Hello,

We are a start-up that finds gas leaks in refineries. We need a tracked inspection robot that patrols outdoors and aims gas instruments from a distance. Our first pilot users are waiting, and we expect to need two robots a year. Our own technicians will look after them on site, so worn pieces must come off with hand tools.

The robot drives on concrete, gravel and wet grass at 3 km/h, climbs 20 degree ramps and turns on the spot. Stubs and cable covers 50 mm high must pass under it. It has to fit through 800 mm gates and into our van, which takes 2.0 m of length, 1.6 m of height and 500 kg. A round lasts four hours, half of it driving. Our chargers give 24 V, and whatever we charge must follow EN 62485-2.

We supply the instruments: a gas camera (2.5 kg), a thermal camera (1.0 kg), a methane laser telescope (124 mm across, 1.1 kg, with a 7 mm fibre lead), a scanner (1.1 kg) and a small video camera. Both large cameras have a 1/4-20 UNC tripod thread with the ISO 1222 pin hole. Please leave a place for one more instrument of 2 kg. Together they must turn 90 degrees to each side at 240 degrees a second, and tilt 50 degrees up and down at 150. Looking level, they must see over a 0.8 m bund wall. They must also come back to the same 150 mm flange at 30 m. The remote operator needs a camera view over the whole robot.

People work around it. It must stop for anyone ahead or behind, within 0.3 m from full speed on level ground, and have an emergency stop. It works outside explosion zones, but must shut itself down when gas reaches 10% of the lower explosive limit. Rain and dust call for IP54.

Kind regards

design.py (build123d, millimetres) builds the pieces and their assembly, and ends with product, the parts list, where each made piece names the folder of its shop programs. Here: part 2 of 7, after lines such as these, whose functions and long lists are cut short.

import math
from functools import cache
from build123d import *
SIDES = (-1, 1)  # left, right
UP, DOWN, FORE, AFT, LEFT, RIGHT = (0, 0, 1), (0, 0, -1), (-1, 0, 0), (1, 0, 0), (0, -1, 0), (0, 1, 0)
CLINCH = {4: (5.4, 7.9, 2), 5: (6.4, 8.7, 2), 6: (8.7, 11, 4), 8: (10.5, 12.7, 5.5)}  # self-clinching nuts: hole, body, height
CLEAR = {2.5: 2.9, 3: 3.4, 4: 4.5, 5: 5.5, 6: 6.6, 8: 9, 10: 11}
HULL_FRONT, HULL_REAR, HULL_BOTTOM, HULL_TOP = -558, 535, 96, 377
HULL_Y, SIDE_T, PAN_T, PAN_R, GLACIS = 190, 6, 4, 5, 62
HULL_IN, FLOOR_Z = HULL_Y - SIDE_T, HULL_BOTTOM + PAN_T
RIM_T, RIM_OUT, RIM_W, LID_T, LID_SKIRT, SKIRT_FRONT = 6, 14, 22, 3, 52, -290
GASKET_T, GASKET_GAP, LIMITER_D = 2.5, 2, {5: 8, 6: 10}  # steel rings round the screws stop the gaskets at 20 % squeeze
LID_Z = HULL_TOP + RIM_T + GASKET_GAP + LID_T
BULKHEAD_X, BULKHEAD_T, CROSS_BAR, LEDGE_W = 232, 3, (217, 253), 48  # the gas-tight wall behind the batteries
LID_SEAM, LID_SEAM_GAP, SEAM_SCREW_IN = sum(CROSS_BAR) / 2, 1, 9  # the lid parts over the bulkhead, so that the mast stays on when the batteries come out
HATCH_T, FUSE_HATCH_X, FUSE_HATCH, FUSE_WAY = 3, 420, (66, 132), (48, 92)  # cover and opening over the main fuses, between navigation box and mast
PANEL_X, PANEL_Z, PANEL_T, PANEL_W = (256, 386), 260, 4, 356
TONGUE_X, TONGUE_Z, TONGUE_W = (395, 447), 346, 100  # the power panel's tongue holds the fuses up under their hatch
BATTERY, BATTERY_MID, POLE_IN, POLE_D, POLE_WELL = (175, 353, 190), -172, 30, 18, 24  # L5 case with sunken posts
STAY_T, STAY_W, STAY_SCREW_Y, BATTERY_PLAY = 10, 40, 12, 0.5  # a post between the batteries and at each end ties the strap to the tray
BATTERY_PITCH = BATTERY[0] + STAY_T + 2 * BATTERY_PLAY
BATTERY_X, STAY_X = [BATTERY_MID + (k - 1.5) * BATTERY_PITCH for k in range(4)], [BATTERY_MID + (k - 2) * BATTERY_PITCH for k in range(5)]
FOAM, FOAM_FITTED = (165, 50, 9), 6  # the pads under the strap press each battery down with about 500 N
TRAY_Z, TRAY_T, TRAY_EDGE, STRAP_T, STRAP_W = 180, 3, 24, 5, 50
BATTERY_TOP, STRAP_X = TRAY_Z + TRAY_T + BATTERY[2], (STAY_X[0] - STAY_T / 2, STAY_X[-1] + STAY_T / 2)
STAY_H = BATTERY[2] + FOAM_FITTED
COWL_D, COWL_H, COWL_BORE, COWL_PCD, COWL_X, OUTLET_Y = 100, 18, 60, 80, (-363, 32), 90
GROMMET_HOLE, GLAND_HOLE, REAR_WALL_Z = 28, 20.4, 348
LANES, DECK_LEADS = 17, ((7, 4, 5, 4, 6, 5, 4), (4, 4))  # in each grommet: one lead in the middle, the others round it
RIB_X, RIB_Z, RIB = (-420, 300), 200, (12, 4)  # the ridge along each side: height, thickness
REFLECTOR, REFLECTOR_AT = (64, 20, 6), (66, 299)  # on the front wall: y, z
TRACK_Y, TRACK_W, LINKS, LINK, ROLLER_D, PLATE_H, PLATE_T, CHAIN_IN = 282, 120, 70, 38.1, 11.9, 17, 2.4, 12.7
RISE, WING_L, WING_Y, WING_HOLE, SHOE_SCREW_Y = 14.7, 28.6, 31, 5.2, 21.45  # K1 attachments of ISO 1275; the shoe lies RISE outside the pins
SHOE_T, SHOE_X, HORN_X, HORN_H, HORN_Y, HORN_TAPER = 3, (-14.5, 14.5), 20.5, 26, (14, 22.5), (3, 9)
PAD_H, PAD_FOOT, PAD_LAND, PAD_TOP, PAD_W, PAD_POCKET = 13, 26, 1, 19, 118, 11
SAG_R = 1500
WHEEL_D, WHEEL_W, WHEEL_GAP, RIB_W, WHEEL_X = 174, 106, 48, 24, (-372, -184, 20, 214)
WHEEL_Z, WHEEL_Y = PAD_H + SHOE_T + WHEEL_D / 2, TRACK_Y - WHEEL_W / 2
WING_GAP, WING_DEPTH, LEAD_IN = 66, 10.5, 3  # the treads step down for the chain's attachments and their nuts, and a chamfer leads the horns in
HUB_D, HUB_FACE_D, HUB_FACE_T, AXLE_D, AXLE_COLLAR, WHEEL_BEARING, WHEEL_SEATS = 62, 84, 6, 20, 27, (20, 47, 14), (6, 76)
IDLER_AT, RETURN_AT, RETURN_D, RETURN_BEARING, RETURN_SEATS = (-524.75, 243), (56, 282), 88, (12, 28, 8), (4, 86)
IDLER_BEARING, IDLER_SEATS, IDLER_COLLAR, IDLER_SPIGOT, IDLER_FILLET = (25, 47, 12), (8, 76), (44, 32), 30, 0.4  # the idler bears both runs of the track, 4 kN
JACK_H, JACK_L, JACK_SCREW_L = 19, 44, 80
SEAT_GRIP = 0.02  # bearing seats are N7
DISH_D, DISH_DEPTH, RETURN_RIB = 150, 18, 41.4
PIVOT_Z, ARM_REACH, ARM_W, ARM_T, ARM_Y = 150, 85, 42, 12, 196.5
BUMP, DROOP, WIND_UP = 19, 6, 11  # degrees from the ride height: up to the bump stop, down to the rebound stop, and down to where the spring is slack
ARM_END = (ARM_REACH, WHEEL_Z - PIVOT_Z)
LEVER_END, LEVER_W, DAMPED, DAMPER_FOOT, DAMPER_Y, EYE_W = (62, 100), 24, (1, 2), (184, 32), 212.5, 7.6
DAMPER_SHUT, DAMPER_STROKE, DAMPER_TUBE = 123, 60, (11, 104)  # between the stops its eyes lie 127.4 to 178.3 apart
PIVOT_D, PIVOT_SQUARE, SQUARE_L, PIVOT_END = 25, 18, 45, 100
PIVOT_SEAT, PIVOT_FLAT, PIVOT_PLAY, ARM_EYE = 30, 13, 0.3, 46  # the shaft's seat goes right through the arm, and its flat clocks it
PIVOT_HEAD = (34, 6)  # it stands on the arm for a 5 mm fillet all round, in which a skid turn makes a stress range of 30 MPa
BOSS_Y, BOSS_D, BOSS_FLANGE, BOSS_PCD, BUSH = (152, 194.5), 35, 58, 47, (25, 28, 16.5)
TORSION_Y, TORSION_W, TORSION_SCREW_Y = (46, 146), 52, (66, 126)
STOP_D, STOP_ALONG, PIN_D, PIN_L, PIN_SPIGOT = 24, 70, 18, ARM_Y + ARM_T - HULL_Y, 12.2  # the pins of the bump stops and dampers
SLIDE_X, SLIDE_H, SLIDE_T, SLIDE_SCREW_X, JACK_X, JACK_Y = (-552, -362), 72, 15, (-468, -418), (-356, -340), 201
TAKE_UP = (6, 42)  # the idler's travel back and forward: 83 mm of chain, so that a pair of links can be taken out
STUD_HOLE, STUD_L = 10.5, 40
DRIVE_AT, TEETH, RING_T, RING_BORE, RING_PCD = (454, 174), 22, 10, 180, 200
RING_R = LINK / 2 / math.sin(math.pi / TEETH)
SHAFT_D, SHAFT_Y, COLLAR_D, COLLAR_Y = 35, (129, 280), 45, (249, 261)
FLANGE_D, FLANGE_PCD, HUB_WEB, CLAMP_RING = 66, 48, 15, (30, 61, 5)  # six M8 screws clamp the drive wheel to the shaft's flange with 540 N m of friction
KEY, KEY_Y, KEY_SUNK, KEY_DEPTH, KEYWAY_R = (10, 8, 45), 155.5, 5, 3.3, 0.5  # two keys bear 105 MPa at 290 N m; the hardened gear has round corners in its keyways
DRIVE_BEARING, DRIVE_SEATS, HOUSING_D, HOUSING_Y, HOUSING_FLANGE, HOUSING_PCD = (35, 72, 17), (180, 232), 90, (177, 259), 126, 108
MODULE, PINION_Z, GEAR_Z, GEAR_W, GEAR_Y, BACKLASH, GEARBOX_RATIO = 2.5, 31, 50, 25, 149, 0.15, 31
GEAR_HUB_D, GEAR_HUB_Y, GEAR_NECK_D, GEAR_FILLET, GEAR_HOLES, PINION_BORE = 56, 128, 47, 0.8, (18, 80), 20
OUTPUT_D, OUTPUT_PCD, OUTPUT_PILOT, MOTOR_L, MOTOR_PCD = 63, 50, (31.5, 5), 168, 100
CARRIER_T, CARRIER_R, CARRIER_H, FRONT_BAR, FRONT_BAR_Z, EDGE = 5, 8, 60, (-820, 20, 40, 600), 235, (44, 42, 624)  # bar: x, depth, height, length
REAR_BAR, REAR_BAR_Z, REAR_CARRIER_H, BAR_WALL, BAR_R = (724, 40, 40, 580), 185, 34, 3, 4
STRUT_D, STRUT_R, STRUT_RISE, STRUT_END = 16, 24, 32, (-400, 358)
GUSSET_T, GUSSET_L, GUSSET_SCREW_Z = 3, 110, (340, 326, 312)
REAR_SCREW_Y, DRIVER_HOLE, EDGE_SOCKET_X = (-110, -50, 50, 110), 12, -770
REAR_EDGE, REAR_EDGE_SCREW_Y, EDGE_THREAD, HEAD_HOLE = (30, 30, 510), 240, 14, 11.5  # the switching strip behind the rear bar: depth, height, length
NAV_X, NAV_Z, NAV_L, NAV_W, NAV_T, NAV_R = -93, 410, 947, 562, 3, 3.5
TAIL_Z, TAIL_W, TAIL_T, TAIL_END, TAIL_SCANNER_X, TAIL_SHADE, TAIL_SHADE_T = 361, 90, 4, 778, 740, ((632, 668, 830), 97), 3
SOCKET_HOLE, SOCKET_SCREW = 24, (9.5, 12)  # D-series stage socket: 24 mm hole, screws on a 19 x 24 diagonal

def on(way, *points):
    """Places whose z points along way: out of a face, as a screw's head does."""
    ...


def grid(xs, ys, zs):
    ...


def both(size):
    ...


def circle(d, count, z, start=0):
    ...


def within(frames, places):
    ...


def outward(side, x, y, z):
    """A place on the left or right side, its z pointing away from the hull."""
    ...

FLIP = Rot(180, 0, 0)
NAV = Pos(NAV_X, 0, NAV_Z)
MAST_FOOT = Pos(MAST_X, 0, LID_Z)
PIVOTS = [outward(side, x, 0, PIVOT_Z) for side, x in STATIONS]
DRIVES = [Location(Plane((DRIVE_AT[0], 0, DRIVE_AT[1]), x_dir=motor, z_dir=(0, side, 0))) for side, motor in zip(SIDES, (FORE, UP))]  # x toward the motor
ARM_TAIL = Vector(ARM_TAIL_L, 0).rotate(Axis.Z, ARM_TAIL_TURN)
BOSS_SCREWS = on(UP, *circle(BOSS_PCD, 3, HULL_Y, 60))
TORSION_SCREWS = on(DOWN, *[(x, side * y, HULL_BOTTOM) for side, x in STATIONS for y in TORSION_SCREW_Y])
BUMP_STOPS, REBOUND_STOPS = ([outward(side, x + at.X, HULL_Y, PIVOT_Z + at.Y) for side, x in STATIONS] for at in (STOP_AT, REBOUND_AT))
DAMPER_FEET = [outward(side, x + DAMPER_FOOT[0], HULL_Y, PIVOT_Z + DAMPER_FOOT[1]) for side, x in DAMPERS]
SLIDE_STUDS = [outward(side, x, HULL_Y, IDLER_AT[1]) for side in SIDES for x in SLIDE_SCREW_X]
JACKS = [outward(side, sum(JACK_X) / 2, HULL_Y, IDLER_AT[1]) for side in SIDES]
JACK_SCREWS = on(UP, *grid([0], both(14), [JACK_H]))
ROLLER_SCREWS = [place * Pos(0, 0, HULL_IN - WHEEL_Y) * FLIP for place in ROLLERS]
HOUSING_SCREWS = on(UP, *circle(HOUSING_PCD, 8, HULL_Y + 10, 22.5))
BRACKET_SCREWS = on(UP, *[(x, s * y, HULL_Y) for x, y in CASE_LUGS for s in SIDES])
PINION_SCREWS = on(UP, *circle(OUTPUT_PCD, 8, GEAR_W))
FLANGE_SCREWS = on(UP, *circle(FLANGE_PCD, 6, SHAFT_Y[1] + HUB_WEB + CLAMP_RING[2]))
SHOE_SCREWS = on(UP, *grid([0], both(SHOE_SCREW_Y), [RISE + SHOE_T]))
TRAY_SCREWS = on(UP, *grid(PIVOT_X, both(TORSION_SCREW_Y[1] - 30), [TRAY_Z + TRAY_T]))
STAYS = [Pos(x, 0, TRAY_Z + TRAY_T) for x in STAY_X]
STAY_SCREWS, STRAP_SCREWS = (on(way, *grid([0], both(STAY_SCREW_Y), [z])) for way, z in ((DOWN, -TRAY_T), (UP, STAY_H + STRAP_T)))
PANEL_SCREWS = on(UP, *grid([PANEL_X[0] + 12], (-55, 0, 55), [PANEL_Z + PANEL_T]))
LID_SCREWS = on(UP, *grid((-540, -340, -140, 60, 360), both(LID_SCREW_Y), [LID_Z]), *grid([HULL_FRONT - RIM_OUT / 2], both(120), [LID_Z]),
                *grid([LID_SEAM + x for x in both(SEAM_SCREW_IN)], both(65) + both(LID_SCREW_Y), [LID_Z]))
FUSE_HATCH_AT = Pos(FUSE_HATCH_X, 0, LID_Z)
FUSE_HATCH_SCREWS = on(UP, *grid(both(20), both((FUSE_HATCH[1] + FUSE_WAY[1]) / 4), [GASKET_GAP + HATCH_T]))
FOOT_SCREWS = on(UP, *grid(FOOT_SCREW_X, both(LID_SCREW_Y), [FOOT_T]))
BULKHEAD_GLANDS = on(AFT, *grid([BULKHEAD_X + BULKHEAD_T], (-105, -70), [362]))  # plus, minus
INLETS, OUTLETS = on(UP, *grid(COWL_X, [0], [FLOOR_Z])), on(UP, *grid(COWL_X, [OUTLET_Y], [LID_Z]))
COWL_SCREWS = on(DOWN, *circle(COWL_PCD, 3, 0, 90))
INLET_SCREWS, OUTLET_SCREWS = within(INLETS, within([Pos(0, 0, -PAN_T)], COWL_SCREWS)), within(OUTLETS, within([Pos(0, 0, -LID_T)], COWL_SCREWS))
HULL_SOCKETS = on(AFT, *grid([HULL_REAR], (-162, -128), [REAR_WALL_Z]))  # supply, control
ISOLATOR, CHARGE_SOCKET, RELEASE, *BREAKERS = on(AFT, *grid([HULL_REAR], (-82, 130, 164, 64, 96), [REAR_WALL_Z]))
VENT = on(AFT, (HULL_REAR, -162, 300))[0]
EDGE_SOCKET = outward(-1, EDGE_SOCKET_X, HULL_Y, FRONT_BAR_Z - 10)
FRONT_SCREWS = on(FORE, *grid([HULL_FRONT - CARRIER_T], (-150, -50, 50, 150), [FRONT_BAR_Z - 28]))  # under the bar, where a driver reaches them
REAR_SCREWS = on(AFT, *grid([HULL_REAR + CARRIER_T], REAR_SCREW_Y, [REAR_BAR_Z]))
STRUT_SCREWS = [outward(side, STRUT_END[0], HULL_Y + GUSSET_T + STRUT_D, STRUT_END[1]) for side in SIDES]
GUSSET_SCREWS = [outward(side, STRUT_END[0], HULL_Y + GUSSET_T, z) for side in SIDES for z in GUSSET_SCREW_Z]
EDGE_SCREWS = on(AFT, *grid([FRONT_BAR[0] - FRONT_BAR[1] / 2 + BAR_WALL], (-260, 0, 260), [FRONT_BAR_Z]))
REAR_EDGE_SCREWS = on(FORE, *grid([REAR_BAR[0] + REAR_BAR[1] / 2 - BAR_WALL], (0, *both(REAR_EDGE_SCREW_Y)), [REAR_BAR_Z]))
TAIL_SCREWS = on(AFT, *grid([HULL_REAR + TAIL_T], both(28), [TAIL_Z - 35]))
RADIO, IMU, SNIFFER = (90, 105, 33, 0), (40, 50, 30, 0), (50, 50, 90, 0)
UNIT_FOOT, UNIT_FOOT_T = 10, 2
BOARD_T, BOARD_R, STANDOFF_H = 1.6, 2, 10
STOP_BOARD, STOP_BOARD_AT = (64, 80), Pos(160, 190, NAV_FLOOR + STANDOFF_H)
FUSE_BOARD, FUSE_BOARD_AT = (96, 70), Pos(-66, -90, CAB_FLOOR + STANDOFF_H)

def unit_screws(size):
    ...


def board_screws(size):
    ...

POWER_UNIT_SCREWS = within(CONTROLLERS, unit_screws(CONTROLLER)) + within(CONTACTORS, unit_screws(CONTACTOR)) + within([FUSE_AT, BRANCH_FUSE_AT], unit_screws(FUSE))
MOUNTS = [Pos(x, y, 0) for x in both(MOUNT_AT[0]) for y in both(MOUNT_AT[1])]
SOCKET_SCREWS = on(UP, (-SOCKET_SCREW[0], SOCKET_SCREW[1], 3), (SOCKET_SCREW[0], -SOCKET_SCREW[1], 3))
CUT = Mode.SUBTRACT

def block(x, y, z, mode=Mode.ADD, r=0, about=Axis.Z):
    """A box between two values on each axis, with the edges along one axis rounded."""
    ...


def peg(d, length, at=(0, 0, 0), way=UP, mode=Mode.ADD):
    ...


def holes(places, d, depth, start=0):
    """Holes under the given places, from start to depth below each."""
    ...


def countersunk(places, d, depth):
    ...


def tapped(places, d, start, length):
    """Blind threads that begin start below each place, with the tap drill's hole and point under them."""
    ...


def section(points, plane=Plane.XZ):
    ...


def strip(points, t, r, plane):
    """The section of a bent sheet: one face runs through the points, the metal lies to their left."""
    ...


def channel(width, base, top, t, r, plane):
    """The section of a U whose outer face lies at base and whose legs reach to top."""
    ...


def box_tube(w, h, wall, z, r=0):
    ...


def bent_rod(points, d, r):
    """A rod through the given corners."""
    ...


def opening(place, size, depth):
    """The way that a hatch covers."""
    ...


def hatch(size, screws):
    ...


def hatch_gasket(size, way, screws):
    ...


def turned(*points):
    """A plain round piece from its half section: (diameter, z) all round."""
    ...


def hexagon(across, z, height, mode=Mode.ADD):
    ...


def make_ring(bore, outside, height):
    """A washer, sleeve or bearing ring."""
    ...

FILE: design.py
def make_o_ring(bore, cord):
    with BuildPart() as ring:
        Torus((bore + cord) / 2, cord / 2)
    return ring.part


CIRCLIP = {12: (11.5, 1, 2.1), 20: (19, 1.2, 2.6), 25: (23.9, 1.2, 3), 62: (59, 2, 6)}  # DIN 471: groove, thickness, width


def make_circlip(shaft):
    groove, thick, width = CIRCLIP[shaft]
    with BuildPart() as clip:
        peg(groove + 1.6 * width, thick, (-0.2 * width, 0, 0))
        block((0, groove / 2 + 3.2), both(5), (0, thick), r=1)
        peg(groove, thick, mode=CUT)
        block((0, groove), both(1.5), (0, thick), CUT)
        holes(on(UP, *grid([groove / 2 + 1.2], both(3.2), [thick])), 1.6, thick)
    return clip.part


def clip_groove(shaft, d, z):
    """The points of a circlip's groove in a shaft turned to d, from z on."""
    groove, thick, _ = CIRCLIP[shaft]
    return [(d, z), (groove, z), (groove, z + thick + 0.1), (d, z + thick + 0.1)]


def keyslot(width, length, r, z):
    """The outline of a parallel key whose underside lies r from the axis, on +x."""
    return Plane((r, 0, z), x_dir=UP, z_dir=AFT) * SlotOverall(length, width, mode=Mode.PRIVATE).face()


def make_key(width, height, length):
    face = keyslot(width, length, 0, 0)
    with BuildPart() as key:
        extrude(face, height, dir=AFT)
    return key.part


def lane_at(n):
    return circle(LANES if n else 0, 6, 0)[n - 1][:2]


def make_grommet(sheet, leads):
    """Its membrane is pierced for each lead, and grips it."""
    outline = [(0, -2), (25, -2), (25, -sheet - 3), (GROMMET_HOLE, -sheet - 3), (31, -sheet - 1), (31, -sheet), (GROMMET_HOLE, -sheet), (GROMMET_HOLE, 0), (36, 0), (33, 3), (25, 3), (25, 1), (0, 1)]
    with BuildPart() as grommet:
        revolve(section([(d / 2, z) for d, z in outline]), Axis.Z)
        for n, d in enumerate(leads):
            peg(d, 3, (*lane_at(n), -2), mode=CUT)
    return grommet.part


def make_unit(length, width, height, fins):
    """A bought electronics box on two feet, with a row of sockets in each long side."""
    with BuildPart() as unit:
        block(both(length / 2), both(width / 2), (0, height), r=3)
        block(both(length / 2 + UNIT_FOOT), both(width / 2 - 4), (0, UNIT_FOOT_T))
        holes(unit_screws((length, width)), CLEAR[4], UNIT_FOOT_T)
        for k in range(fins):
            y = width * ((k + 1) / (fins + 1) - 0.5)
            block(both(length / 2), (y - 3, y + 3), (height - 8, height), CUT)
        for x in range(20 - length // 2, length // 2 - 15, 26) if length > 55 and height > 19 and height != RADIO[2] else ():
            for s in SIDES:
                block((x - 7, x + 7), (s * width / 2, s * (width / 2 - 3)), (7, 17), CUT)
    return unit.part


def make_standoff():
    with BuildPart() as standoff:
        hexagon(5.5, 0, STANDOFF_H)
        peg(3, 4, way=DOWN)
        holes([Pos(0, 0, STANDOFF_H)], 3, 7)
    return standoff.part


def make_board(length, width):
    with BuildPart() as board:
        block(both(length / 2), both(width / 2), (0, BOARD_T), r=BOARD_R)
        holes(board_screws((length, width)), 3.2, BOARD_T)
    return board.part


def make_stop_board():
    return make_board(*STOP_BOARD)


def make_fuse_board():
    return make_board(*FUSE_BOARD)


# ---------------------------------------------------------------- hull

HULL_OUTLINE = [(HULL_FRONT, HULL_TOP), (HULL_FRONT, HULL_BOTTOM + GLACIS), (HULL_FRONT + GLACIS, HULL_BOTTOM), (HULL_REAR, HULL_BOTTOM), (HULL_REAR, HULL_TOP)]


def make_hull_side(side):
    def here(places):
        return [place for place in places if place.position.Y * side > 0]

    k = SIDES.index(side)
    with BuildPart() as plate:
        with BuildSketch(Plane.XZ.offset(-side * HULL_IN)) as outline:
            Polygon(*HULL_OUTLINE, align=None)
            fillet(outline.vertices().sort_by(Axis.Y)[:3], PAN_R + PAN_T)
        extrude(amount=SIDE_T, dir=(0, side, 0))
        holes(here(within(PIVOTS, [Pos(0, 0, HULL_Y)])), BOSS_D + 0.2, SIDE_T)
        holes(here(within(PIVOTS, BOSS_SCREWS)), CLEAR[5], SIDE_T)
        holes(here(BUMP_STOPS + REBOUND_STOPS + DAMPER_FEET), PIN_SPIGOT, SIDE_T)
        holes(here(within(JACKS, JACK_SCREWS) + STRUT_SCREWS), 6, 30)
        holes(here(GUSSET_SCREWS), 5, GUSSET_T + SIDE_T)
        holes(here(SLIDE_STUDS), STUD_HOLE, SIDE_T)
        holes(here(ROLLER_SCREWS), CLEAR[10], SIDE_T)
        holes([DRIVES[k] * Pos(0, 0, HULL_Y)], HOUSING_D + 0.2, SIDE_T)
        holes(within([DRIVES[k]], HOUSING_SCREWS), 6, 30)
        holes(within([DRIVES[k]], BRACKET_SCREWS), CLEAR[8], SIDE_T)
    return plate.part


def make_left_side():
    return make_hull_side(-1)


def make_right_side():
    return make_hull_side(1)


def make_side_rib():
    with BuildPart() as rib:
        block(RIB_X, both(RIB[0] / 2), (0, RIB[1]))
    return rib.part


def wall_socket_holes(places, depth):
    """A steel wall takes the socket's threads itself."""
    holes(places, SOCKET_HOLE, depth)
    holes(within(places, SOCKET_SCREWS), 3, 3 + depth)


def make_hull_pan():
    with BuildPart() as pan:
        extrude(strip(HULL_OUTLINE, PAN_T, PAN_R, Plane.XZ), HULL_IN, both=True)
        holes(TORSION_SCREWS, CLEAR[8], PAN_T)
        holes(INLETS, COWL_BORE, PAN_T)
        holes(INLET_SCREWS, CLEAR[4], PAN_T)
        holes(FRONT_SCREWS + REAR_SCREWS, CLINCH[8][0], CARRIER_T + PAN_T)
        holes(TAIL_SCREWS, CLINCH[6][0], TAIL_T + PAN_T)
        holes([ISOLATOR], GLAND_HOLE, PAN_T)
        holes([RELEASE], 16.3, PAN_T)
        holes([VENT, *BREAKERS], 12.4, PAN_T)
        wall_socket_holes([CHARGE_SOCKET, *HULL_SOCKETS], PAN_T)
    return pan.part


def make_bulkhead():
    """Welded tight all round, it keeps the batteries' gas from the switchgear. It is"""
    with BuildPart() as wall:
        block((BULKHEAD_X, BULKHEAD_X + BULKHEAD_T), both(HULL_IN), (FLOOR_Z, HULL_TOP))
        holes(BULKHEAD_GLANDS, GLAND_HOLE, BULKHEAD_T)
    return wall.part


def make_panel_ledge():
    with BuildPart() as ledge:
        block((BULKHEAD_X + BULKHEAD_T, BULKHEAD_X + BULKHEAD_T + LEDGE_W), both(HULL_IN), (PANEL_Z - PAN_T, PANEL_Z))
        holes(PANEL_SCREWS, CLINCH[6][0], PANEL_T + PAN_T)
        holes([screw for screw in POWER_UNIT_SCREWS if screw.position.X < BULKHEAD_X + LEDGE_W], CLEAR[5], UNIT_FOOT_T + PANEL_T + PAN_T)  # room for their tips
    return ledge.part


def rim_frame(z, thickness, hole):
    block((HULL_FRONT - RIM_OUT, HULL_REAR + RIM_OUT), both(HULL_Y + RIM_OUT), (z, z + thickness), r=6)
    for bay in ((HULL_FRONT - RIM_OUT + RIM_W, CROSS_BAR[0]), (CROSS_BAR[1], HULL_REAR + RIM_OUT - RIM_W)):
        block(bay, both(HULL_Y + RIM_OUT - RIM_W), (z, z + thickness), CUT, r=4)
    holes(LID_SCREWS + within([MAST_FOOT], FOOT_SCREWS), hole, 30)


def make_hull_rim():
    with BuildPart() as rim:
        rim_frame(HULL_TOP, RIM_T, 5)
    return rim.part


def make_hull_gasket():
    with BuildPart() as gasket:
        rim_frame(HULL_TOP + RIM_T + (GASKET_GAP - GASKET_T) / 2, GASKET_T, LIMITER_D[5] + 0.2)
    return gasket.part


def lid_part(end):
    """The lid ahead of the seam, or behind it."""
    half = HULL_Y + RIM_OUT
    with BuildPart() as lid:
        skirts = channel(2 * (half + NAV_R + LID_T + 1), LID_Z, LID_Z - LID_SKIRT, LID_T, NAV_R, Plane.YZ.offset(SKIRT_FRONT))
        extrude(skirts, HULL_REAR - SKIRT_FRONT, dir=AFT)
        block((HULL_FRONT - RIM_OUT, HULL_REAR + RIM_OUT), both(half), (LID_Z - LID_T, LID_Z), r=6)
        holes(LID_SCREWS + within([MAST_FOOT], FOOT_SCREWS), CLEAR[5], 30)
        holes(within([NAV], MOUNTS), CLEAR[8], 30)
        holes(OUTLETS, COWL_BORE, LID_T)
        holes(OUTLET_SCREWS, CLEAR[4], LID_T)
        opening(FUSE_HATCH_AT, FUSE_WAY, LID_T)
        holes(within([FUSE_HATCH_AT], FUSE_HATCH_SCREWS), CLINCH[5][0], HATCH_T + GASKET_GAP + LID_T)
        block((LID_SEAM + end * LID_SEAM_GAP / 2, LID_SEAM - end * (HULL_REAR - HULL_FRONT)), both(2 * half), (0, LID_Z), CUT)
    return lid.part


def make_hull_lid():
    return lid_part(-1)


def make_rear_lid():
    return lid_part(1)


def make_fuse_hatch():
    return hatch(FUSE_HATCH, FUSE_HATCH_SCREWS)


def make_fuse_hatch_gasket():
    return hatch_gasket(FUSE_HATCH, FUSE_WAY, FUSE_HATCH_SCREWS)


def make_reflector():
    with BuildPart() as reflector:
        block(both(REFLECTOR[0] / 2), both(REFLECTOR[1] / 2), (0, REFLECTOR[2]), r=4)
        chamfer(reflector.faces().sort_by(Axis.Z)[-1].edges(), 1.5)
    return reflector.part


COWL_THREAD = 9


def make_battery_vent():
    """A neck under a hood on three posts: air passes, spray and grit don't. It is"""
    with BuildPart() as cowl:
        peg(COWL_D, 2)
        peg(COWL_BORE + 4, 7)
        peg(COWL_BORE, 7, mode=CUT)
        peg(COWL_D, COWL_H - 9, (0, 0, 9))
        peg(COWL_D - 4, COWL_H - 11.5, (0, 0, 9), mode=CUT)
        for screw in COWL_SCREWS:
            peg(10, COWL_H, screw.position)
        holes(COWL_SCREWS, 4, COWL_THREAD)
    return cowl.part


def make_battery_tray():
    """Its four edges are turned up as stops for the batteries."""
    length, width, bend = STAY_X[-1] - STAY_X[0] - STAY_T + 2 * TRAY_T, BATTERY[1] + 2 * (TRAY_T + BATTERY_PLAY), 2 * TRAY_T
    ends, floor = Plane((BATTERY_MID, 0, 0), x_dir=AFT, z_dir=LEFT), (TRAY_Z, TRAY_Z + TRAY_T)
    with BuildPart() as shelf:
        extrude(channel(width, TRAY_Z, TRAY_Z + TRAY_EDGE, TRAY_T, TRAY_T, Plane.YZ.offset(BATTERY_MID)), length / 2 - bend - TRAY_T, both=True)
        for side in SIDES:
            extrude(channel(length, TRAY_Z, TRAY_Z + TRAY_EDGE, TRAY_T, TRAY_T, ends.offset(side * (STAY_W / 2 + TRAY_T))), width / 2 - bend - STAY_W / 2 - 2 * TRAY_T, dir=(0, -side, 0))
        block(STRAP_X, both(STAY_W / 2), floor)
        for x in BATTERY_X:
            for side in SIDES:
                block((x - 50, x + 50), (side * 20, side * 75), floor, CUT, r=12)
        countersunk(TRAY_SCREWS, 4, TRAY_T)
        holes(within(STAYS, STAY_SCREWS), CLEAR[5], TRAY_T)
    return shelf.part


def make_battery_post():
    with BuildPart() as stay:
        block(both(STAY_T / 2), both(STAY_W / 2), (0, STAY_H))
        tapped(STAY_SCREWS, 5, TRAY_T, 15)
        tapped(STRAP_SCREWS, 5, STRAP_T, 15)
    return stay.part


def make_battery_strap():
    """A flat bar, held down on both sides of each battery: at 2 g it bears 55 MPa and bows 0.3 mm. It is"""
    with BuildPart() as strap:
        block(STRAP_X, both(STRAP_W / 2), (BATTERY_TOP + FOAM_FITTED, BATTERY_TOP + FOAM_FITTED + STRAP_T), r=3)
        countersunk(within(STAYS, STRAP_SCREWS), 5, STRAP_T)
    return strap.part


FOAM_PLACES = [Pos(x, 0, BATTERY_TOP + FOAM_FITTED) * FLIP for x in BATTERY_X]


def make_battery_pad():
    with BuildPart() as pad:
        block(both(FOAM[0] / 2), both(FOAM[1] / 2), (0, FOAM[2]))
    return pad.part


POLE_AT, POLE_TOP = (BATTERY[0] / 2 - POLE_IN, BATTERY[1] / 2 - POLE_IN), BATTERY_TOP - POLE_WELL + POLE_D


def make_battery():
    x, y, z = BATTERY[0] / 2, BATTERY[1] / 2, BATTERY[2]
    with BuildPart() as battery:
        block(both(x), both(y), (0, z))
        chamfer(battery.edges().filter_by(Axis.Z, reverse=True), 3)
        for s in SIDES:
            block((x - 2 * POLE_IN, x), (s * (y - 2 * POLE_IN), s * y), (z - POLE_WELL, z), CUT)
            peg(POLE_D, POLE_D, (POLE_AT[0], s * POLE_AT[1], z - POLE_WELL))
    return battery.part


def make_string_fuse():
    """It clamps on two poles, and is the link between two batteries in series. It is"""
    reach = BATTERY_PITCH / 2 - POLE_AT[0]
    with BuildPart() as fuse:
        block(both(reach + 15), both(15), (0, POLE_WELL - 2), r=8)
        holes(on(DOWN, *grid(both(reach), [0], [0])), POLE_D, POLE_D)
    return fuse.part


CLIP_H, CLIPS = 11, [(-250, -100), (-75, -100), (-230, -160), (-95, -160), (135, -105), (135, -70)]  # two on each parallel link, one on each main lead


def make_cable_clip():
    with BuildPart() as clip:
        block(both(10), both(12), (0, 1))
        block(both(6), both(6.5), (0, CLIP_H))
        peg(9, 20, (-10, 0, CLIP_H / 2), AFT, CUT)
        block(both(10), both(3), (CLIP_H / 2, CLIP_H), CUT)
    return clip.part


def make_power_panel():
    with BuildPart() as panel:
        block(PANEL_X, both(PANEL_W / 2), (PANEL_Z, PANEL_Z + PANEL_T), r=5)
        tongue = [(PANEL_X[0], PANEL_Z), (TONGUE_X[0], PANEL_Z), (TONGUE_X[0], TONGUE_Z), (TONGUE_X[1], TONGUE_Z)]
        extrude(strip(tongue, PANEL_T, PANEL_T, Plane.XZ), TONGUE_W / 2, both=True)
        holes(PANEL_SCREWS, CLEAR[6], PANEL_T)
        holes(POWER_UNIT_SCREWS, 4, 10)
    return panel.part


def make_isolator():
    """It stands behind the wall."""
    return turned((0, -PAN_T - 42), (42, -PAN_T - 42), (42, -PAN_T), (20, -PAN_T), (20, 9), (0, 9))


def make_isolator_key():
    with BuildPart() as key:
        peg(14, 8, (0, 0, 9))
        block(both(20), both(3), (15, 32), r=4, about=Axis.Y)
    return key.part


def make_release_switch():
    return turned((0, -38), (16, -38), (16, 0), (21, 0), (21, 2), (18, 4), (0, 4))


def make_breaker():
    with BuildPart() as breaker:
        block(both(14.5), both(7.5), (-PAN_T - 28, -PAN_T), r=1)
        peg(12, PAN_T + 6, (0, 0, -PAN_T))
        peg(9, 9, (0, 0, 6))
    return breaker.part


def make_vent_plug():
    return turned((0, -10), (12, -10), (12, 0), (17, 0), (17, 5), (15, 7), (0, 7))


# ---------------------------------------------------------------- bumpers

def bumper_carrier(wall, bar_face, z, height, screws):
    with BuildPart() as carrier:
        extrude(channel(2 * HULL_Y, wall, bar_face, CARRIER_T, CARRIER_R, Plane((0, 0, z), x_dir=LEFT, z_dir=UP)), height / 2, both=True)
        holes(screws, CLEAR[8], CARRIER_T)
    return carrier.part


def make_front_carrier():
    strap = bumper_carrier(HULL_FRONT, FRONT_BAR[0] + FRONT_BAR[1] / 2, FRONT_BAR_Z - 10, CARRIER_H, FRONT_SCREWS)
    with BuildPart() as carrier:
        add(strap)
        wall_socket_holes([EDGE_SOCKET], CARRIER_T)
    return carrier.part


def make_rear_carrier():
    return bumper_carrier(HULL_REAR, REAR_BAR[0] - REAR_BAR[1] / 2, REAR_BAR_Z, REAR_CARRIER_H, REAR_SCREWS)


FRONT_BAR_PLACE = outward(1, FRONT_BAR[0], -FRONT_BAR[3] / 2, FRONT_BAR_Z)
REAR_BAR_PLACE = outward(1, REAR_BAR[0], -REAR_BAR[3] / 2, REAR_BAR_Z)


def make_front_bar():
    with BuildPart() as bar:
        box_tube(*FRONT_BAR[1:3], BAR_WALL, (0, FRONT_BAR[3]), r=BAR_R)
        holes(within([FRONT_BAR_PLACE.inverse()], EDGE_SCREWS), CLEAR[6], BAR_WALL)
        holes(within([FRONT_BAR_PLACE.inverse()], EDGE_SCREWS), HEAD_HOLE, 0, -FRONT_BAR[1])
    return bar.part


def make_rear_bar():
    with BuildPart() as bar:
        box_tube(*REAR_BAR[1:3], BAR_WALL, (0, REAR_BAR[3]), r=BAR_R)
        holes(within([REAR_BAR_PLACE.inverse()], REAR_SCREWS), DRIVER_HOLE, 0, HULL_REAR - sum(REAR_BAR[:2]))  # for the driver
        holes(within([REAR_BAR_PLACE.inverse()], REAR_EDGE_SCREWS), CLEAR[6], BAR_WALL)
        holes(within([REAR_BAR_PLACE.inverse()], REAR_EDGE_SCREWS), HEAD_HOLE, 0, -REAR_BAR[1])
    return bar.part


def make_tube_plug(w, h):
    with BuildPart() as plug:
        block(both(w / 2), both(h / 2), (0, 3), r=BAR_R)
        block(both(w / 2 - BAR_WALL), both(h / 2 - BAR_WALL), (-12, 0), r=BAR_R - BAR_WALL)
        block(both(w / 2 - BAR_WALL - 2), both(h / 2 - BAR_WALL - 2), (-12, 0), CUT)
    return plug.part


def make_safety_edge():
    back = FRONT_BAR[0] - FRONT_BAR[1] / 2
    with BuildPart() as edge:
        block((back - EDGE[0], back), both(EDGE[2] / 2), (FRONT_BAR_Z - EDGE[1] / 2, FRONT_BAR_Z + EDGE[1] / 2))
        chamfer(edge.edges().group_by(Axis.X)[0], 6)
        holes(EDGE_SCREWS, 6, BAR_WALL + EDGE_THREAD)
    return edge.part


def make_rear_edge():
    back = REAR_BAR[0] + REAR_BAR[1] / 2
    with BuildPart() as edge:
        block((back, back + REAR_EDGE[0]), both(REAR_EDGE[2] / 2), (REAR_BAR_Z - REAR_EDGE[1] / 2, REAR_BAR_Z + REAR_EDGE[1] / 2))
        chamfer(edge.edges().group_by(Axis.X)[-1], 6)
        holes(REAR_EDGE_SCREWS, 6, BAR_WALL + EDGE_THREAD)
    return edge.part


STRUT_FOOT = Vector(FRONT_BAR[0], 0, FRONT_BAR_Z + FRONT_BAR[2] / 2)
STRUT_EYE = Vector(STRUT_END[0], 0, STRUT_END[1]) - STRUT_FOOT
STRUT_PATH = [Vector(), Vector(0, 0, STRUT_RISE), STRUT_EYE + (STRUT_EYE - Vector(0, 0, STRUT_RISE)).normalized() * 16]


def make_bumper_strut():
    rod = bent_rod(STRUT_PATH, STRUT_D, STRUT_R)
    with BuildPart() as strut:
        add(rod)
        peg(CLEAR[6], 2 * STRUT_D, STRUT_EYE - Vector(0, STRUT_D, 0), RIGHT, CUT)
    return strut.part


def make_strut_gusset():
    """About the strut's screw."""
    low, slope = GUSSET_SCREW_Z[-1] - STRUT_END[1] - 10, (STRUT_EYE.Z - STRUT_RISE) / STRUT_EYE.X
    with BuildPart() as gusset:
        with BuildSketch() as outline:
            Polygon((12, low), (12, 10 + 12 * slope), (-GUSSET_L, 10 - GUSSET_L * slope), (-GUSSET_L, -10 - GUSSET_L * slope), (-40, low), align=None)
            fillet(outline.vertices(), 3)
        extrude(amount=GUSSET_T)
        holes([Pos(0, 0, GUSSET_T)], CLEAR[6], GUSSET_T)
        holes(on(UP, *[(0, z - STRUT_END[1], GUSSET_T) for z in GUSSET_SCREW_Z]), CLEAR[5], GUSSET_T)
    return gusset.part


# ---------------------------------------------------------------- running gear

def twin_wheel_outside(d, waist, rib):
    """From the inner face to the outer: two discs, two grooves for the horns, and a rib under the chain."""
    tread, a, b, step = (WHEEL_W - WING_GAP) / 2, (WHEEL_W - WHEEL_GAP) / 2, (WHEEL_W - RIB_W) / 2, d - 2 * WING_DEPTH
    half = [(d - 4, 0), (d, 2), (d, tread), (step, tread), (step, a - LEAD_IN), (step - 2 * LEAD_IN, a), (waist, a), (waist, b), (rib, b)]
    return half + [(dia, WHEEL_W - z) for dia, z in half[::-1]]


def make_wheel():
    face = WHEEL_W - HUB_FACE_T
    return turned((DISH_D, 0), *twin_wheel_outside(WHEEL_D, WHEEL_D - 2 * HORN_H - 8, WHEEL_D - 2 * RISE - PLATE_H - 0.4), (HUB_FACE_D + 0.4, WHEEL_W), (HUB_FACE_D + 0.4, face), (HUB_D + 2, face),
                  (HUB_D, face - 1), (HUB_D, DISH_DEPTH), (DISH_D - 12, DISH_DEPTH))


HUB_CLIP_Z = DISH_DEPTH - CIRCLIP[HUB_D][1] - 0.1


def make_wheel_hub():
    """The wheel is pressed on as far as the flange; a circlip keeps it there when it is warm."""
    seat, width, (a, b), face = WHEEL_BEARING[1] - SEAT_GRIP, WHEEL_BEARING[2], WHEEL_SEATS, WHEEL_W - HUB_FACE_T
    return turned((seat + 1, 0), (HUB_D - 2, 0), (HUB_D + 0.1, 2), *clip_groove(HUB_D, HUB_D + 0.1, HUB_CLIP_Z), (HUB_D + 0.1, face), (HUB_FACE_D, face), (HUB_FACE_D, WHEEL_W - 0.5),
                  (HUB_FACE_D - 1, WHEEL_W), (seat + 1, WHEEL_W), (seat, WHEEL_W - 0.5), (seat, b), (41, b), (41, a + width), (seat, a + width), (seat, 0.5))


def make_wheel_cap():
    d = WHEEL_BEARING[1] + 0.2
    return turned((0, 0), (d, 0), (d, -8), (d - 2, -10), (d - 5, -10), (d - 5, -2), (0, -2))


def make_wheel_axle():
    """Welded into its arm; z = 0 at the wheel's inner face."""
    back, d, clip = ARM_Y + ARM_T - WHEEL_Y, AXLE_D - 0.01, WHEEL_SEATS[1] + WHEEL_BEARING[2]
    return turned((0, back - ARM_T + 1), (AXLE_D - 1.1, back - ARM_T + 1), (AXLE_D - 0.1, back - ARM_T + 1.5), (AXLE_D - 0.1, back), (AXLE_COLLAR, back), (AXLE_COLLAR, WHEEL_SEATS[0]), (d, WHEEL_SEATS[0]),
                  *clip_groove(AXLE_D, d, clip), (d, clip + 4), (d - 2, clip + 5), (0, clip + 5))


def idler_section():
    """The half section of the idler's axle, as (radius, z); z = 0 at the wheel's inner face."""
    back, d, clip, (root, collar) = HULL_Y + SLIDE_T - WHEEL_Y, IDLER_BEARING[0] - 0.01, IDLER_SEATS[1] + IDLER_BEARING[2], IDLER_COLLAR
    end, spigot = back - SLIDE_T + 2, IDLER_SPIGOT - 0.2
    outline = [(0, end), (spigot - 2, end), (spigot, end + 1), (spigot, back), (root, back), (root, -12), (collar, 0), (collar, IDLER_SEATS[0]), (d, IDLER_SEATS[0]),
               *clip_groove(IDLER_BEARING[0], d, clip), (d, clip + 4), (d - 2, clip + 5), (0, clip + 5)]
    return [(dia / 2, z) for dia, z in outline]


def make_idler_axle():
    """Welded into its slide."""
    outline = section(idler_section())
    shoulder = outline.vertices().sort_by_distance((IDLER_BEARING[0] / 2, 0, IDLER_SEATS[0]))[0]
    with BuildPart() as stub:
        revolve(outline.fillet_2d(IDLER_FILLET, [shoulder]), Axis.Z)
    return stub.part


def make_return_roller():
    seat, width, (a, b) = RETURN_BEARING[1] - 4 * SEAT_GRIP, RETURN_BEARING[2], RETURN_SEATS
    return turned((seat + 1, 0), *twin_wheel_outside(RETURN_D, RETURN_D - 2 * HORN_H - 3, RETURN_RIB), (36.2, WHEEL_W), (36.2, WHEEL_W - 2), (seat, WHEEL_W - 2), (seat, b), (22, b), (22, a + width), (seat, a + width), (seat, 0.5))


def make_roller_cap():
    d = RETURN_BEARING[1] + 0.2
    ribs = [point for z in (-3, -5, -7) for point in ((d - 2, z), (d, z), (d - 2, z - 1.5))]
    return turned((0, 0), (36, 0), (36, -2), (d - 2, -2), *ribs, (d - 5, -8.5), (d - 5, -2), (0, -2))


def make_roller_axle():
    back, d, clip = HULL_Y - WHEEL_Y, RETURN_BEARING[0] - 0.01, RETURN_SEATS[1] + RETURN_BEARING[2]
    outline = [(0, back), (29, back), (30, back + 0.5), (30, -12), (16.5, -2), (16.5, RETURN_SEATS[0]), (d, RETURN_SEATS[0]), *clip_groove(12, d, clip), (d, clip + 3.5), (d - 1, clip + 4), (0, clip + 4)]
    with BuildPart() as stub:
        revolve(section([(dia / 2, z) for dia, z in outline]), Axis.Z)
        tapped([Pos(0, 0, back) * FLIP], 10, 0, 17)
    return stub.part


def arm(lever):
    """The flat of its eye stands upright when the spring is slack."""
    with BuildPart() as plate:
        with BuildSketch():
            for end, width in [(ARM_END, ARM_W), (ARM_TAIL, LEVER_W)] + [(LEVER_END, LEVER_W)] * lever:
                SlotCenterPoint(Vector(end) / 2, end, width)
            Circle(ARM_EYE / 2)
        extrude(amount=ARM_T)
        with BuildSketch(Plane.XY.rotated((0, 0, WIND_UP))):
            Circle(PIVOT_SEAT / 2)
            with Locations((PIVOT_FLAT, 0)):
                Rectangle(PIVOT_SEAT, PIVOT_SEAT, align=(Align.MIN, Align.CENTER), mode=CUT)
        extrude(amount=ARM_T, mode=CUT)
        peg(AXLE_D, ARM_T, ARM_END, mode=CUT)
        if lever:
            peg(6, ARM_T, LEVER_END, mode=CUT)
    return plate.part


def make_wheel_arm():
    return arm(False)


def make_lever_arm():
    return arm(True)


PIVOT_CLIP_Y = BOSS_Y[0] - 1.5 - 0.3 - CIRCLIP[PIVOT_D][1] - 0.1

def pivot_section():
    """The half section of a pivot shaft, as (radius, z)."""
    d, seat, head, face = PIVOT_D - 0.04, PIVOT_SEAT - PIVOT_PLAY, PIVOT_HEAD[0], ARM_Y + ARM_T
    outline = [(0, PIVOT_END), (d - 2, PIVOT_END), (d, PIVOT_END + 1), *clip_groove(PIVOT_D, d, PIVOT_CLIP_Y), (d, ARM_Y), (seat - 1, ARM_Y), (seat, ARM_Y + 0.5), (seat, face), (head, face),
               (head, face + PIVOT_HEAD[1] - 0.5), (head - 1, face + PIVOT_HEAD[1]), (0, face + PIVOT_HEAD[1])]
    return [(dia / 2, z) for dia, z in outline]


def make_pivot_shaft():
    """Its square turns the spring. It goes through the arm from outside as far as its head, which is welded all round; the flat is in line with the square."""
    with BuildPart() as shaft:
        revolve(section(pivot_section()), Axis.Z)
        block((PIVOT_FLAT - PIVOT_PLAY / 2, PIVOT_D), both(PIVOT_D), (ARM_Y, ARM_Y + ARM_T + PIVOT_HEAD[1]), CUT)
        with PolarLocations(0, 4):
            block(((PIVOT_SQUARE - 0.1) / 2, PIVOT_D), both(PIVOT_D), (PIVOT_END, PIVOT_END + SQUARE_L), CUT)
    return shaft.part


def make_pivot_boss():
    (a, b), bore = BOSS_Y, BUSH[1]
    outline = [(bore + 1, a), (BOSS_D + 4, a), (BOSS_D + 5, a + 0.5), (BOSS_D + 5, HULL_IN - 10), (BOSS_FLANGE, HULL_IN - 10), (BOSS_FLANGE, HULL_IN), (BOSS_D, HULL_IN), (BOSS_D, b - 0.8), (BOSS_D - 1.6, b),
               (bore + 1, b), (bore, b - 0.5), (bore, a + 0.5)]
    with BuildPart() as boss:
        revolve(section([(d / 2, z) for d, z in outline]), Axis.Z)
        holes(BOSS_SCREWS, 5, SIDE_T + 10)
    return boss.part


def make_pivot_bush():
    bore, outside, length = BUSH
    return turned((bore, 1.5 - length), (outside, 1.5 - length), (outside, 0), (35, 0), (35, 1.5), (bore, 1.5))


TORSION_HOLES = on(DOWN, *grid([0], TORSION_SCREW_Y, [FLOOR_Z - PIVOT_Z])), on(UP, (0, TORSION_SCREW_Y[1] - 30, TRAY_Z - PIVOT_Z))


def make_torsion_housing():
    with BuildPart() as unit:
        block(both(TORSION_W / 2), TORSION_Y, (FLOOR_Z - PIVOT_Z, TRAY_Z - PIVOT_Z), r=4, about=Axis.Y)
        for s in SIDES:
            block((s * 12, s * TORSION_W), TORSION_Y, (FLOOR_Z - PIVOT_Z + 8, -26), CUT, r=4, about=Axis.Y)
        peg(38.2, 200, (0, TORSION_Y[0] + 0.9, 0), RIGHT, CUT)
        peg(28, 200, way=RIGHT, mode=CUT)
        holes(TORSION_HOLES[0], 8, 16)
        holes(TORSION_HOLES[1], 4, 9)
    return unit.part


def make_torsion_core():
    with BuildPart() as core:
        peg(38, TORSION_Y[1] - TORSION_Y[0] - 2, (0, 0, TORSION_Y[0] + 1))
        block(both(PIVOT_SQUARE / 2), both(PIVOT_SQUARE / 2), TORSION_Y, CUT)
    return core.part


def hull_pin(thread):
    """Welded into the hull's side from within."""
    d = PIN_SPIGOT - 0.3
    outline = [(0, 1 - SIDE_T), (d - 1, 1 - SIDE_T), (d, 1.5 - SIDE_T), (d, 0), (PIN_D, 0), (PIN_D, PIN_L - 0.5), (PIN_D - 1, PIN_L), (0, PIN_L)]
    with BuildPart() as pin:
        revolve(section([(dia / 2, z) for dia, z in outline]), Axis.Z)
        if thread:
            tapped([Pos(0, 0, PIN_L)], 6, 0, 13)
    return pin.part


def make_stop_pin():
    return hull_pin(False)


def make_damper_pin():
    return hull_pin(True)


def make_bump_stop():
    return make_ring(PIN_D, STOP_D, PIN_L)


DAMPER_L = math.dist(DAMPER_FOOT, LEVER_END)


def damper_eye(x):
    peg(15, EYE_W, (x, 0, -EYE_W / 2))
    peg(8.1, EYE_W, (x, 0, -EYE_W / 2), mode=CUT)


DAMPER_FLOOR = DAMPER_TUBE[0] + 3


def make_damper_tube():
    a, b = DAMPER_TUBE
    with BuildPart() as tube:
        peg(18, b - a, (a, 0, 0), AFT)
        peg(7, a, way=AFT)
        peg(8.1, b, (DAMPER_FLOOR, 0, 0), AFT, CUT)
        damper_eye(0)
    return tube.part


def make_damper_rod():
    end = DAMPER_FLOOR + DAMPER_L - DAMPER_SHUT
    with BuildPart() as rod:
        peg(8, DAMPER_L - 9 - end, (end, 0, 0), AFT)
        peg(7, 9, (DAMPER_L, 0, 0), FORE)
        damper_eye(DAMPER_L)
    return rod.part


SHOULDER, SHOULDER_THREAD, SHOULDER_HEAD = 8, 11, 3  # a low head, which the track's slack run passes


def make_shoulder_screw():
    with BuildPart() as screw:
        peg(6, SHOULDER_THREAD, way=DOWN)
        peg(8, SHOULDER)
        peg(13, SHOULDER_HEAD, (0, 0, SHOULDER))
        hexagon(4, SHOULDER, SHOULDER_HEAD, CUT)
    return screw.part


def make_slide_stud():
    """Pressed into the hull's side from within, by its ribbed neck. It is"""
    return turned((0, -2.3), (16, -2.3), (16, 0), (STUD_HOLE + 0.08, 0), (STUD_HOLE + 0.08, SIDE_T - 1), (10, SIDE_T - 1), (10, STUD_L - 1), (8.5, STUD_L), (0, STUD_L))


def make_idler_slide():
    slot = (SLIDE_SCREW_X[0] - TAKE_UP[0], SLIDE_SCREW_X[1] + TAKE_UP[1])
    with BuildPart() as slide:
        with BuildSketch():
            with Locations((sum(SLIDE_X) / 2, 0)):
                RectangleRounded(SLIDE_X[1] - SLIDE_X[0], SLIDE_H, 8)
            with Locations((sum(slot) / 2, 0)):
                SlotCenterToCenter(slot[1] - slot[0], 11, mode=CUT)
        extrude(amount=SLIDE_T)
        peg(IDLER_SPIGOT, SLIDE_T, (IDLER_AT[0], 0, 0), mode=CUT)
    return slide.part


def make_tension_block():
    half = (JACK_X[1] - JACK_X[0]) / 2
    with BuildPart() as jack:
        block(both(half), both(JACK_L / 2), (0, JACK_H))
        holes(JACK_SCREWS, CLEAR[6], JACK_H)
        peg(8, 2 * half, (-half, 0, JACK_Y - HULL_Y), AFT, CUT)
    return jack.part


# ---------------------------------------------------------------- tracks

@cache
def track_pins():
    """The chain's pins in x and z, clockwise from under the first road wheel."""
    def wrap(d):
        return math.hypot(d / 2 - RISE + 0.05, LINK / 2)

    def tangent(a, b):
        return math.atan2((b[0] - a[0]).Y, (b[0] - a[0]).X) + math.acos((a[1] - b[1]) / (b[0] - a[0]).length)

    def arc(wheel, start, end):
        return [wheel[0] + Vector(math.cos(a), math.sin(a)) * wheel[1] for a in (start + (end - start) * k / 90 for k in range(91))]

    low = WHEEL_Z - WHEEL_D / 2 + RISE
    first, idler = (Vector(WHEEL_X[0], WHEEL_Z), wrap(WHEEL_D)), (Vector(IDLER_AT), wrap(WHEEL_D))
    roller, drive, heel = (Vector(RETURN_AT), RETURN_D / 2 - RISE + 1.5), (Vector(DRIVE_AT), RING_R), (Vector(WHEEL_X[3] + LINK, low), 0)
    span, a, b = roller[0] - idler[0], SAG_R + idler[1], SAG_R + roller[1]
    leave = math.atan2(span.Y, span.X) + math.acos((a * a + span.length ** 2 - b * b) / (2 * a * span.length))
    sag = (idler[0] + Vector(math.cos(leave), math.sin(leave)) * a, -SAG_R)
    land = math.atan2((sag[0] - roller[0]).Y, (sag[0] - roller[0]).X)
    pins = [Vector(WHEEL_X[0] - LINK / 2, low)]
    path = [*pins, *arc(first, 1.5 * math.pi - math.asin(LINK / 2 / first[1]), tangent(first, idler))[1:], *arc(idler, tangent(first, idler), leave), *arc(sag, leave, land)[1:-1],
            *arc(roller, land, tangent(roller, drive)), *arc(drive, tangent(roller, drive), tangent(drive, heel)), heel[0], Vector(WHEEL_X[0] - LINK, low)]
    for p, q in zip(path, path[1:]):
        while (q - pins[-1]).length >= LINK and len(pins) < LINKS:
            way = (q - p).normalized()
            along = (pins[-1] - p).dot(way)
            pins.append(p + way * (along + math.sqrt(LINK ** 2 - (pins[-1] - p).length ** 2 + along ** 2)))
    return pins


def link_places():
    """The middle of each link: x along the track, z outward."""
    pins = track_pins()
    return [Pos((p.X + q.X) / 2, 0, (p.Y + q.Y) / 2) * Rot(0, -math.degrees(math.atan2(q.Y - p.Y, q.X - p.X)), 0) for p, q in zip(pins, pins[1:] + pins[:1])]


def chain_link(inside, roller):
    with BuildPart() as link:
        for s in SIDES:
            with BuildSketch(Plane.XZ.offset(s * inside)):
                SlotCenterToCenter(LINK, PLATE_H)
            extrude(amount=s * PLATE_T)
            block(both(WING_L / 2), (s * inside, s * (inside + PLATE_T)), (0, RISE))
            block(both(WING_L / 2), (s * inside, s * WING_Y), (RISE - PLATE_T, RISE))
        for x in both(LINK / 2):
            if roller:
                peg(ROLLER_D, 2 * inside, (x, -inside, 0), RIGHT)
                peg(6.2, 30, (x, -15, 0), RIGHT, CUT)
            else:
                peg(6, 25, (x, -12.5, 0), RIGHT)
        holes(SHOE_SCREWS, WING_HOLE, SHOE_T + PLATE_T)
    return link.part.solid()


def make_chain():
    links = chain_link(CHAIN_IN / 2, True), chain_link(CHAIN_IN / 2 + PLATE_T + 0.2, False)
    return Part(Compound([links[k % 2].moved(place) for k, place in enumerate(link_places())]).wrapped)


def make_track_shoe():
    with BuildPart() as shoe:
        block(SHOE_X, both(TRACK_W / 2), (RISE, RISE + SHOE_T), r=2)
        for s in SIDES:
            horn = strip([(HORN_X, RISE - HORN_H), (HORN_X, RISE + SHOE_T), (0, RISE + SHOE_T)], SHOE_T, SHOE_T, Plane.XZ.offset(s * HORN_Y[0]))
            extrude(horn, HORN_Y[1] - HORN_Y[0], dir=(0, -s, 0))
            taper = [(s * HORN_Y[1], RISE - HORN_H + HORN_TAPER[1]), (s * HORN_Y[1], RISE - HORN_H), (s * (HORN_Y[1] - HORN_TAPER[0]), RISE - HORN_H)]
            extrude(section(taper, Plane.YZ), HORN_X, dir=AFT, mode=CUT)
        holes(SHOE_SCREWS, CLEAR[5], SHOE_T)
    return shoe.part


PAD_SECTION = [(-PAD_FOOT / 2, 0), (PAD_FOOT / 2, 0), (PAD_FOOT / 2, PAD_LAND), (PAD_TOP / 2, PAD_H), (-PAD_TOP / 2, PAD_H), (-PAD_FOOT / 2, PAD_LAND)]
PAD_PLACE = Pos(0, 0, RISE + SHOE_T)


def make_track_pad():
    """Vulcanised onto its shoe."""
    with BuildPart() as pad:
        extrude(section(PAD_SECTION), PAD_W / 2, both=True)
        holes(within([PAD_PLACE.inverse()], SHOE_SCREWS), PAD_POCKET, 0, -PAD_H)
    return pad.part


# ---------------------------------------------------------------- track drives

def gear_outline(teeth):
    """Involute teeth of 20 degrees, the first on +x."""
    pitch, angle = MODULE * teeth / 2, math.radians(20)
    base, tip, root = pitch * math.cos(angle), pitch + MODULE, pitch - 1.25 * MODULE

    def flank(r, way, middle):
        roll = math.acos(min(base / r, 1))
        a = middle + way * ((math.pi * MODULE / 2 - BACKLASH) / (2 * pitch) + math.tan(angle) - angle - math.tan(roll) + roll)
        return Vector(r * math.cos(a), r * math.sin(a))

    radii, edges = [root + (tip - root) * k / 6 for k in range(7)], []
    for k in range(teeth):
        middle = 2 * math.pi * k / teeth
        rise, fall = [flank(r, -1, middle) for r in radii], [flank(r, 1, middle) for r in radii[::-1]]
        edges += [Edge.make_spline(rise), Edge.make_line(rise[-1], fall[0]), Edge.make_spline(fall), Edge.make_line(fall[-1], flank(root, -1, middle + 2 * math.pi / teeth))]
    return Face(Wire(edges))


GEAR_SPAN = (GEAR_HUB_Y - GEAR_Y, DRIVE_SEATS[0] - GEAR_Y)


def gear_hub(bore):
    """The half section of the gear's hub, as (radius, z); z = 0 at the teeth's inner face."""
    (a, b), hub, neck = GEAR_SPAN, GEAR_HUB_D / 2, GEAR_NECK_D / 2
    return [(neck + 1, GEAR_W), (neck, GEAR_W + 1), (neck, b), (bore / 2, b), (bore / 2, a), (hub - 1, a), (hub, a + 1), (hub, 0)]


def make_drive_gear():
    with BuildPart() as gear:
        extrude(gear_outline(GEAR_Z), GEAR_W, dir=UP)
        revolve(section(gear_hub(SHAFT_D)), Axis.Z)
        fillet([edge for edge in gear.edges().filter_by(GeomType.CIRCLE).filter_by_position(Axis.Z, 0, 0) if abs(2 * edge.radius - GEAR_HUB_D) < 0.01], GEAR_FILLET)
        peg(SHAFT_D, GEAR_W, mode=CUT)
        block(both(SHAFT_D / 2 + KEY_DEPTH), both(KEY[0] / 2), GEAR_SPAN, CUT, KEYWAY_R)
        holes(on(UP, *circle(GEAR_HOLES[1], 6, GEAR_W, 30)), GEAR_HOLES[0], GEAR_W)
    return gear.part


PINION_SPIGOT = OUTPUT_PILOT[0] - 0.02


def make_pinion():
    """Centred by its spigot, and screwed to the gearbox's output flange. It is"""
    end = -OUTPUT_PILOT[1]
    with BuildPart() as pinion:
        extrude(gear_outline(PINION_Z), GEAR_W, dir=UP)
        revolve(section([(0, 0), (0, end), (PINION_SPIGOT / 2 - 0.5, end), (PINION_SPIGOT / 2, end + 0.5), (PINION_SPIGOT / 2, 0)]), Axis.Z)
        peg(PINION_BORE, GEAR_W - end, (0, 0, end), mode=CUT)
        holes(PINION_SCREWS, CLEAR[6], GEAR_W)
    return pinion.part


KEY_PLACES = [Rot(0, 0, turn) * Pos(SHAFT_D / 2 - KEY_SUNK, 0, KEY_Y) for turn in (0, 180)]


def make_drive_shaft():
    (a, b), (c, e), d, flange = SHAFT_Y, COLLAR_Y, SHAFT_D - 0.01, FLANGE_D - 0.1
    outline = [(0, a), (d - 2, a), (d, a + 1), (d, c), (COLLAR_D - 2, c), (COLLAR_D, c + 1.5), (COLLAR_D, e), (flange, e), (flange, b - 1), (flange - 2, b), (0, b)]
    slots = [keyslot(*KEY[::2], 0, 0).moved(place) for place in KEY_PLACES]
    with BuildPart() as shaft:
        revolve(section([(dia / 2, z) for dia, z in outline]), Axis.Z)
        for slot in slots:
            extrude(slot, KEY_SUNK + 1, mode=CUT)
        tapped([Pos(0, 0, a) * FLIP], 10, 0, 22)
        tapped(FLANGE_SCREWS, 8, HUB_WEB + CLAMP_RING[2], 12)
    return shaft.part


def make_clamp_ring():
    """It spreads the screws' force on the aluminium hub. It is"""
    with BuildPart() as ring:
        peg(CLAMP_RING[1], CLAMP_RING[2], (0, 0, SHAFT_Y[1] + HUB_WEB))
        peg(CLAMP_RING[0], CLAMP_RING[2], (0, 0, SHAFT_Y[1] + HUB_WEB), mode=CUT)
        holes(FLANGE_SCREWS, CLEAR[8], CLAMP_RING[2])
    return ring.part


def make_end_washer():
    return make_ring(CLEAR[10], 46, 5)
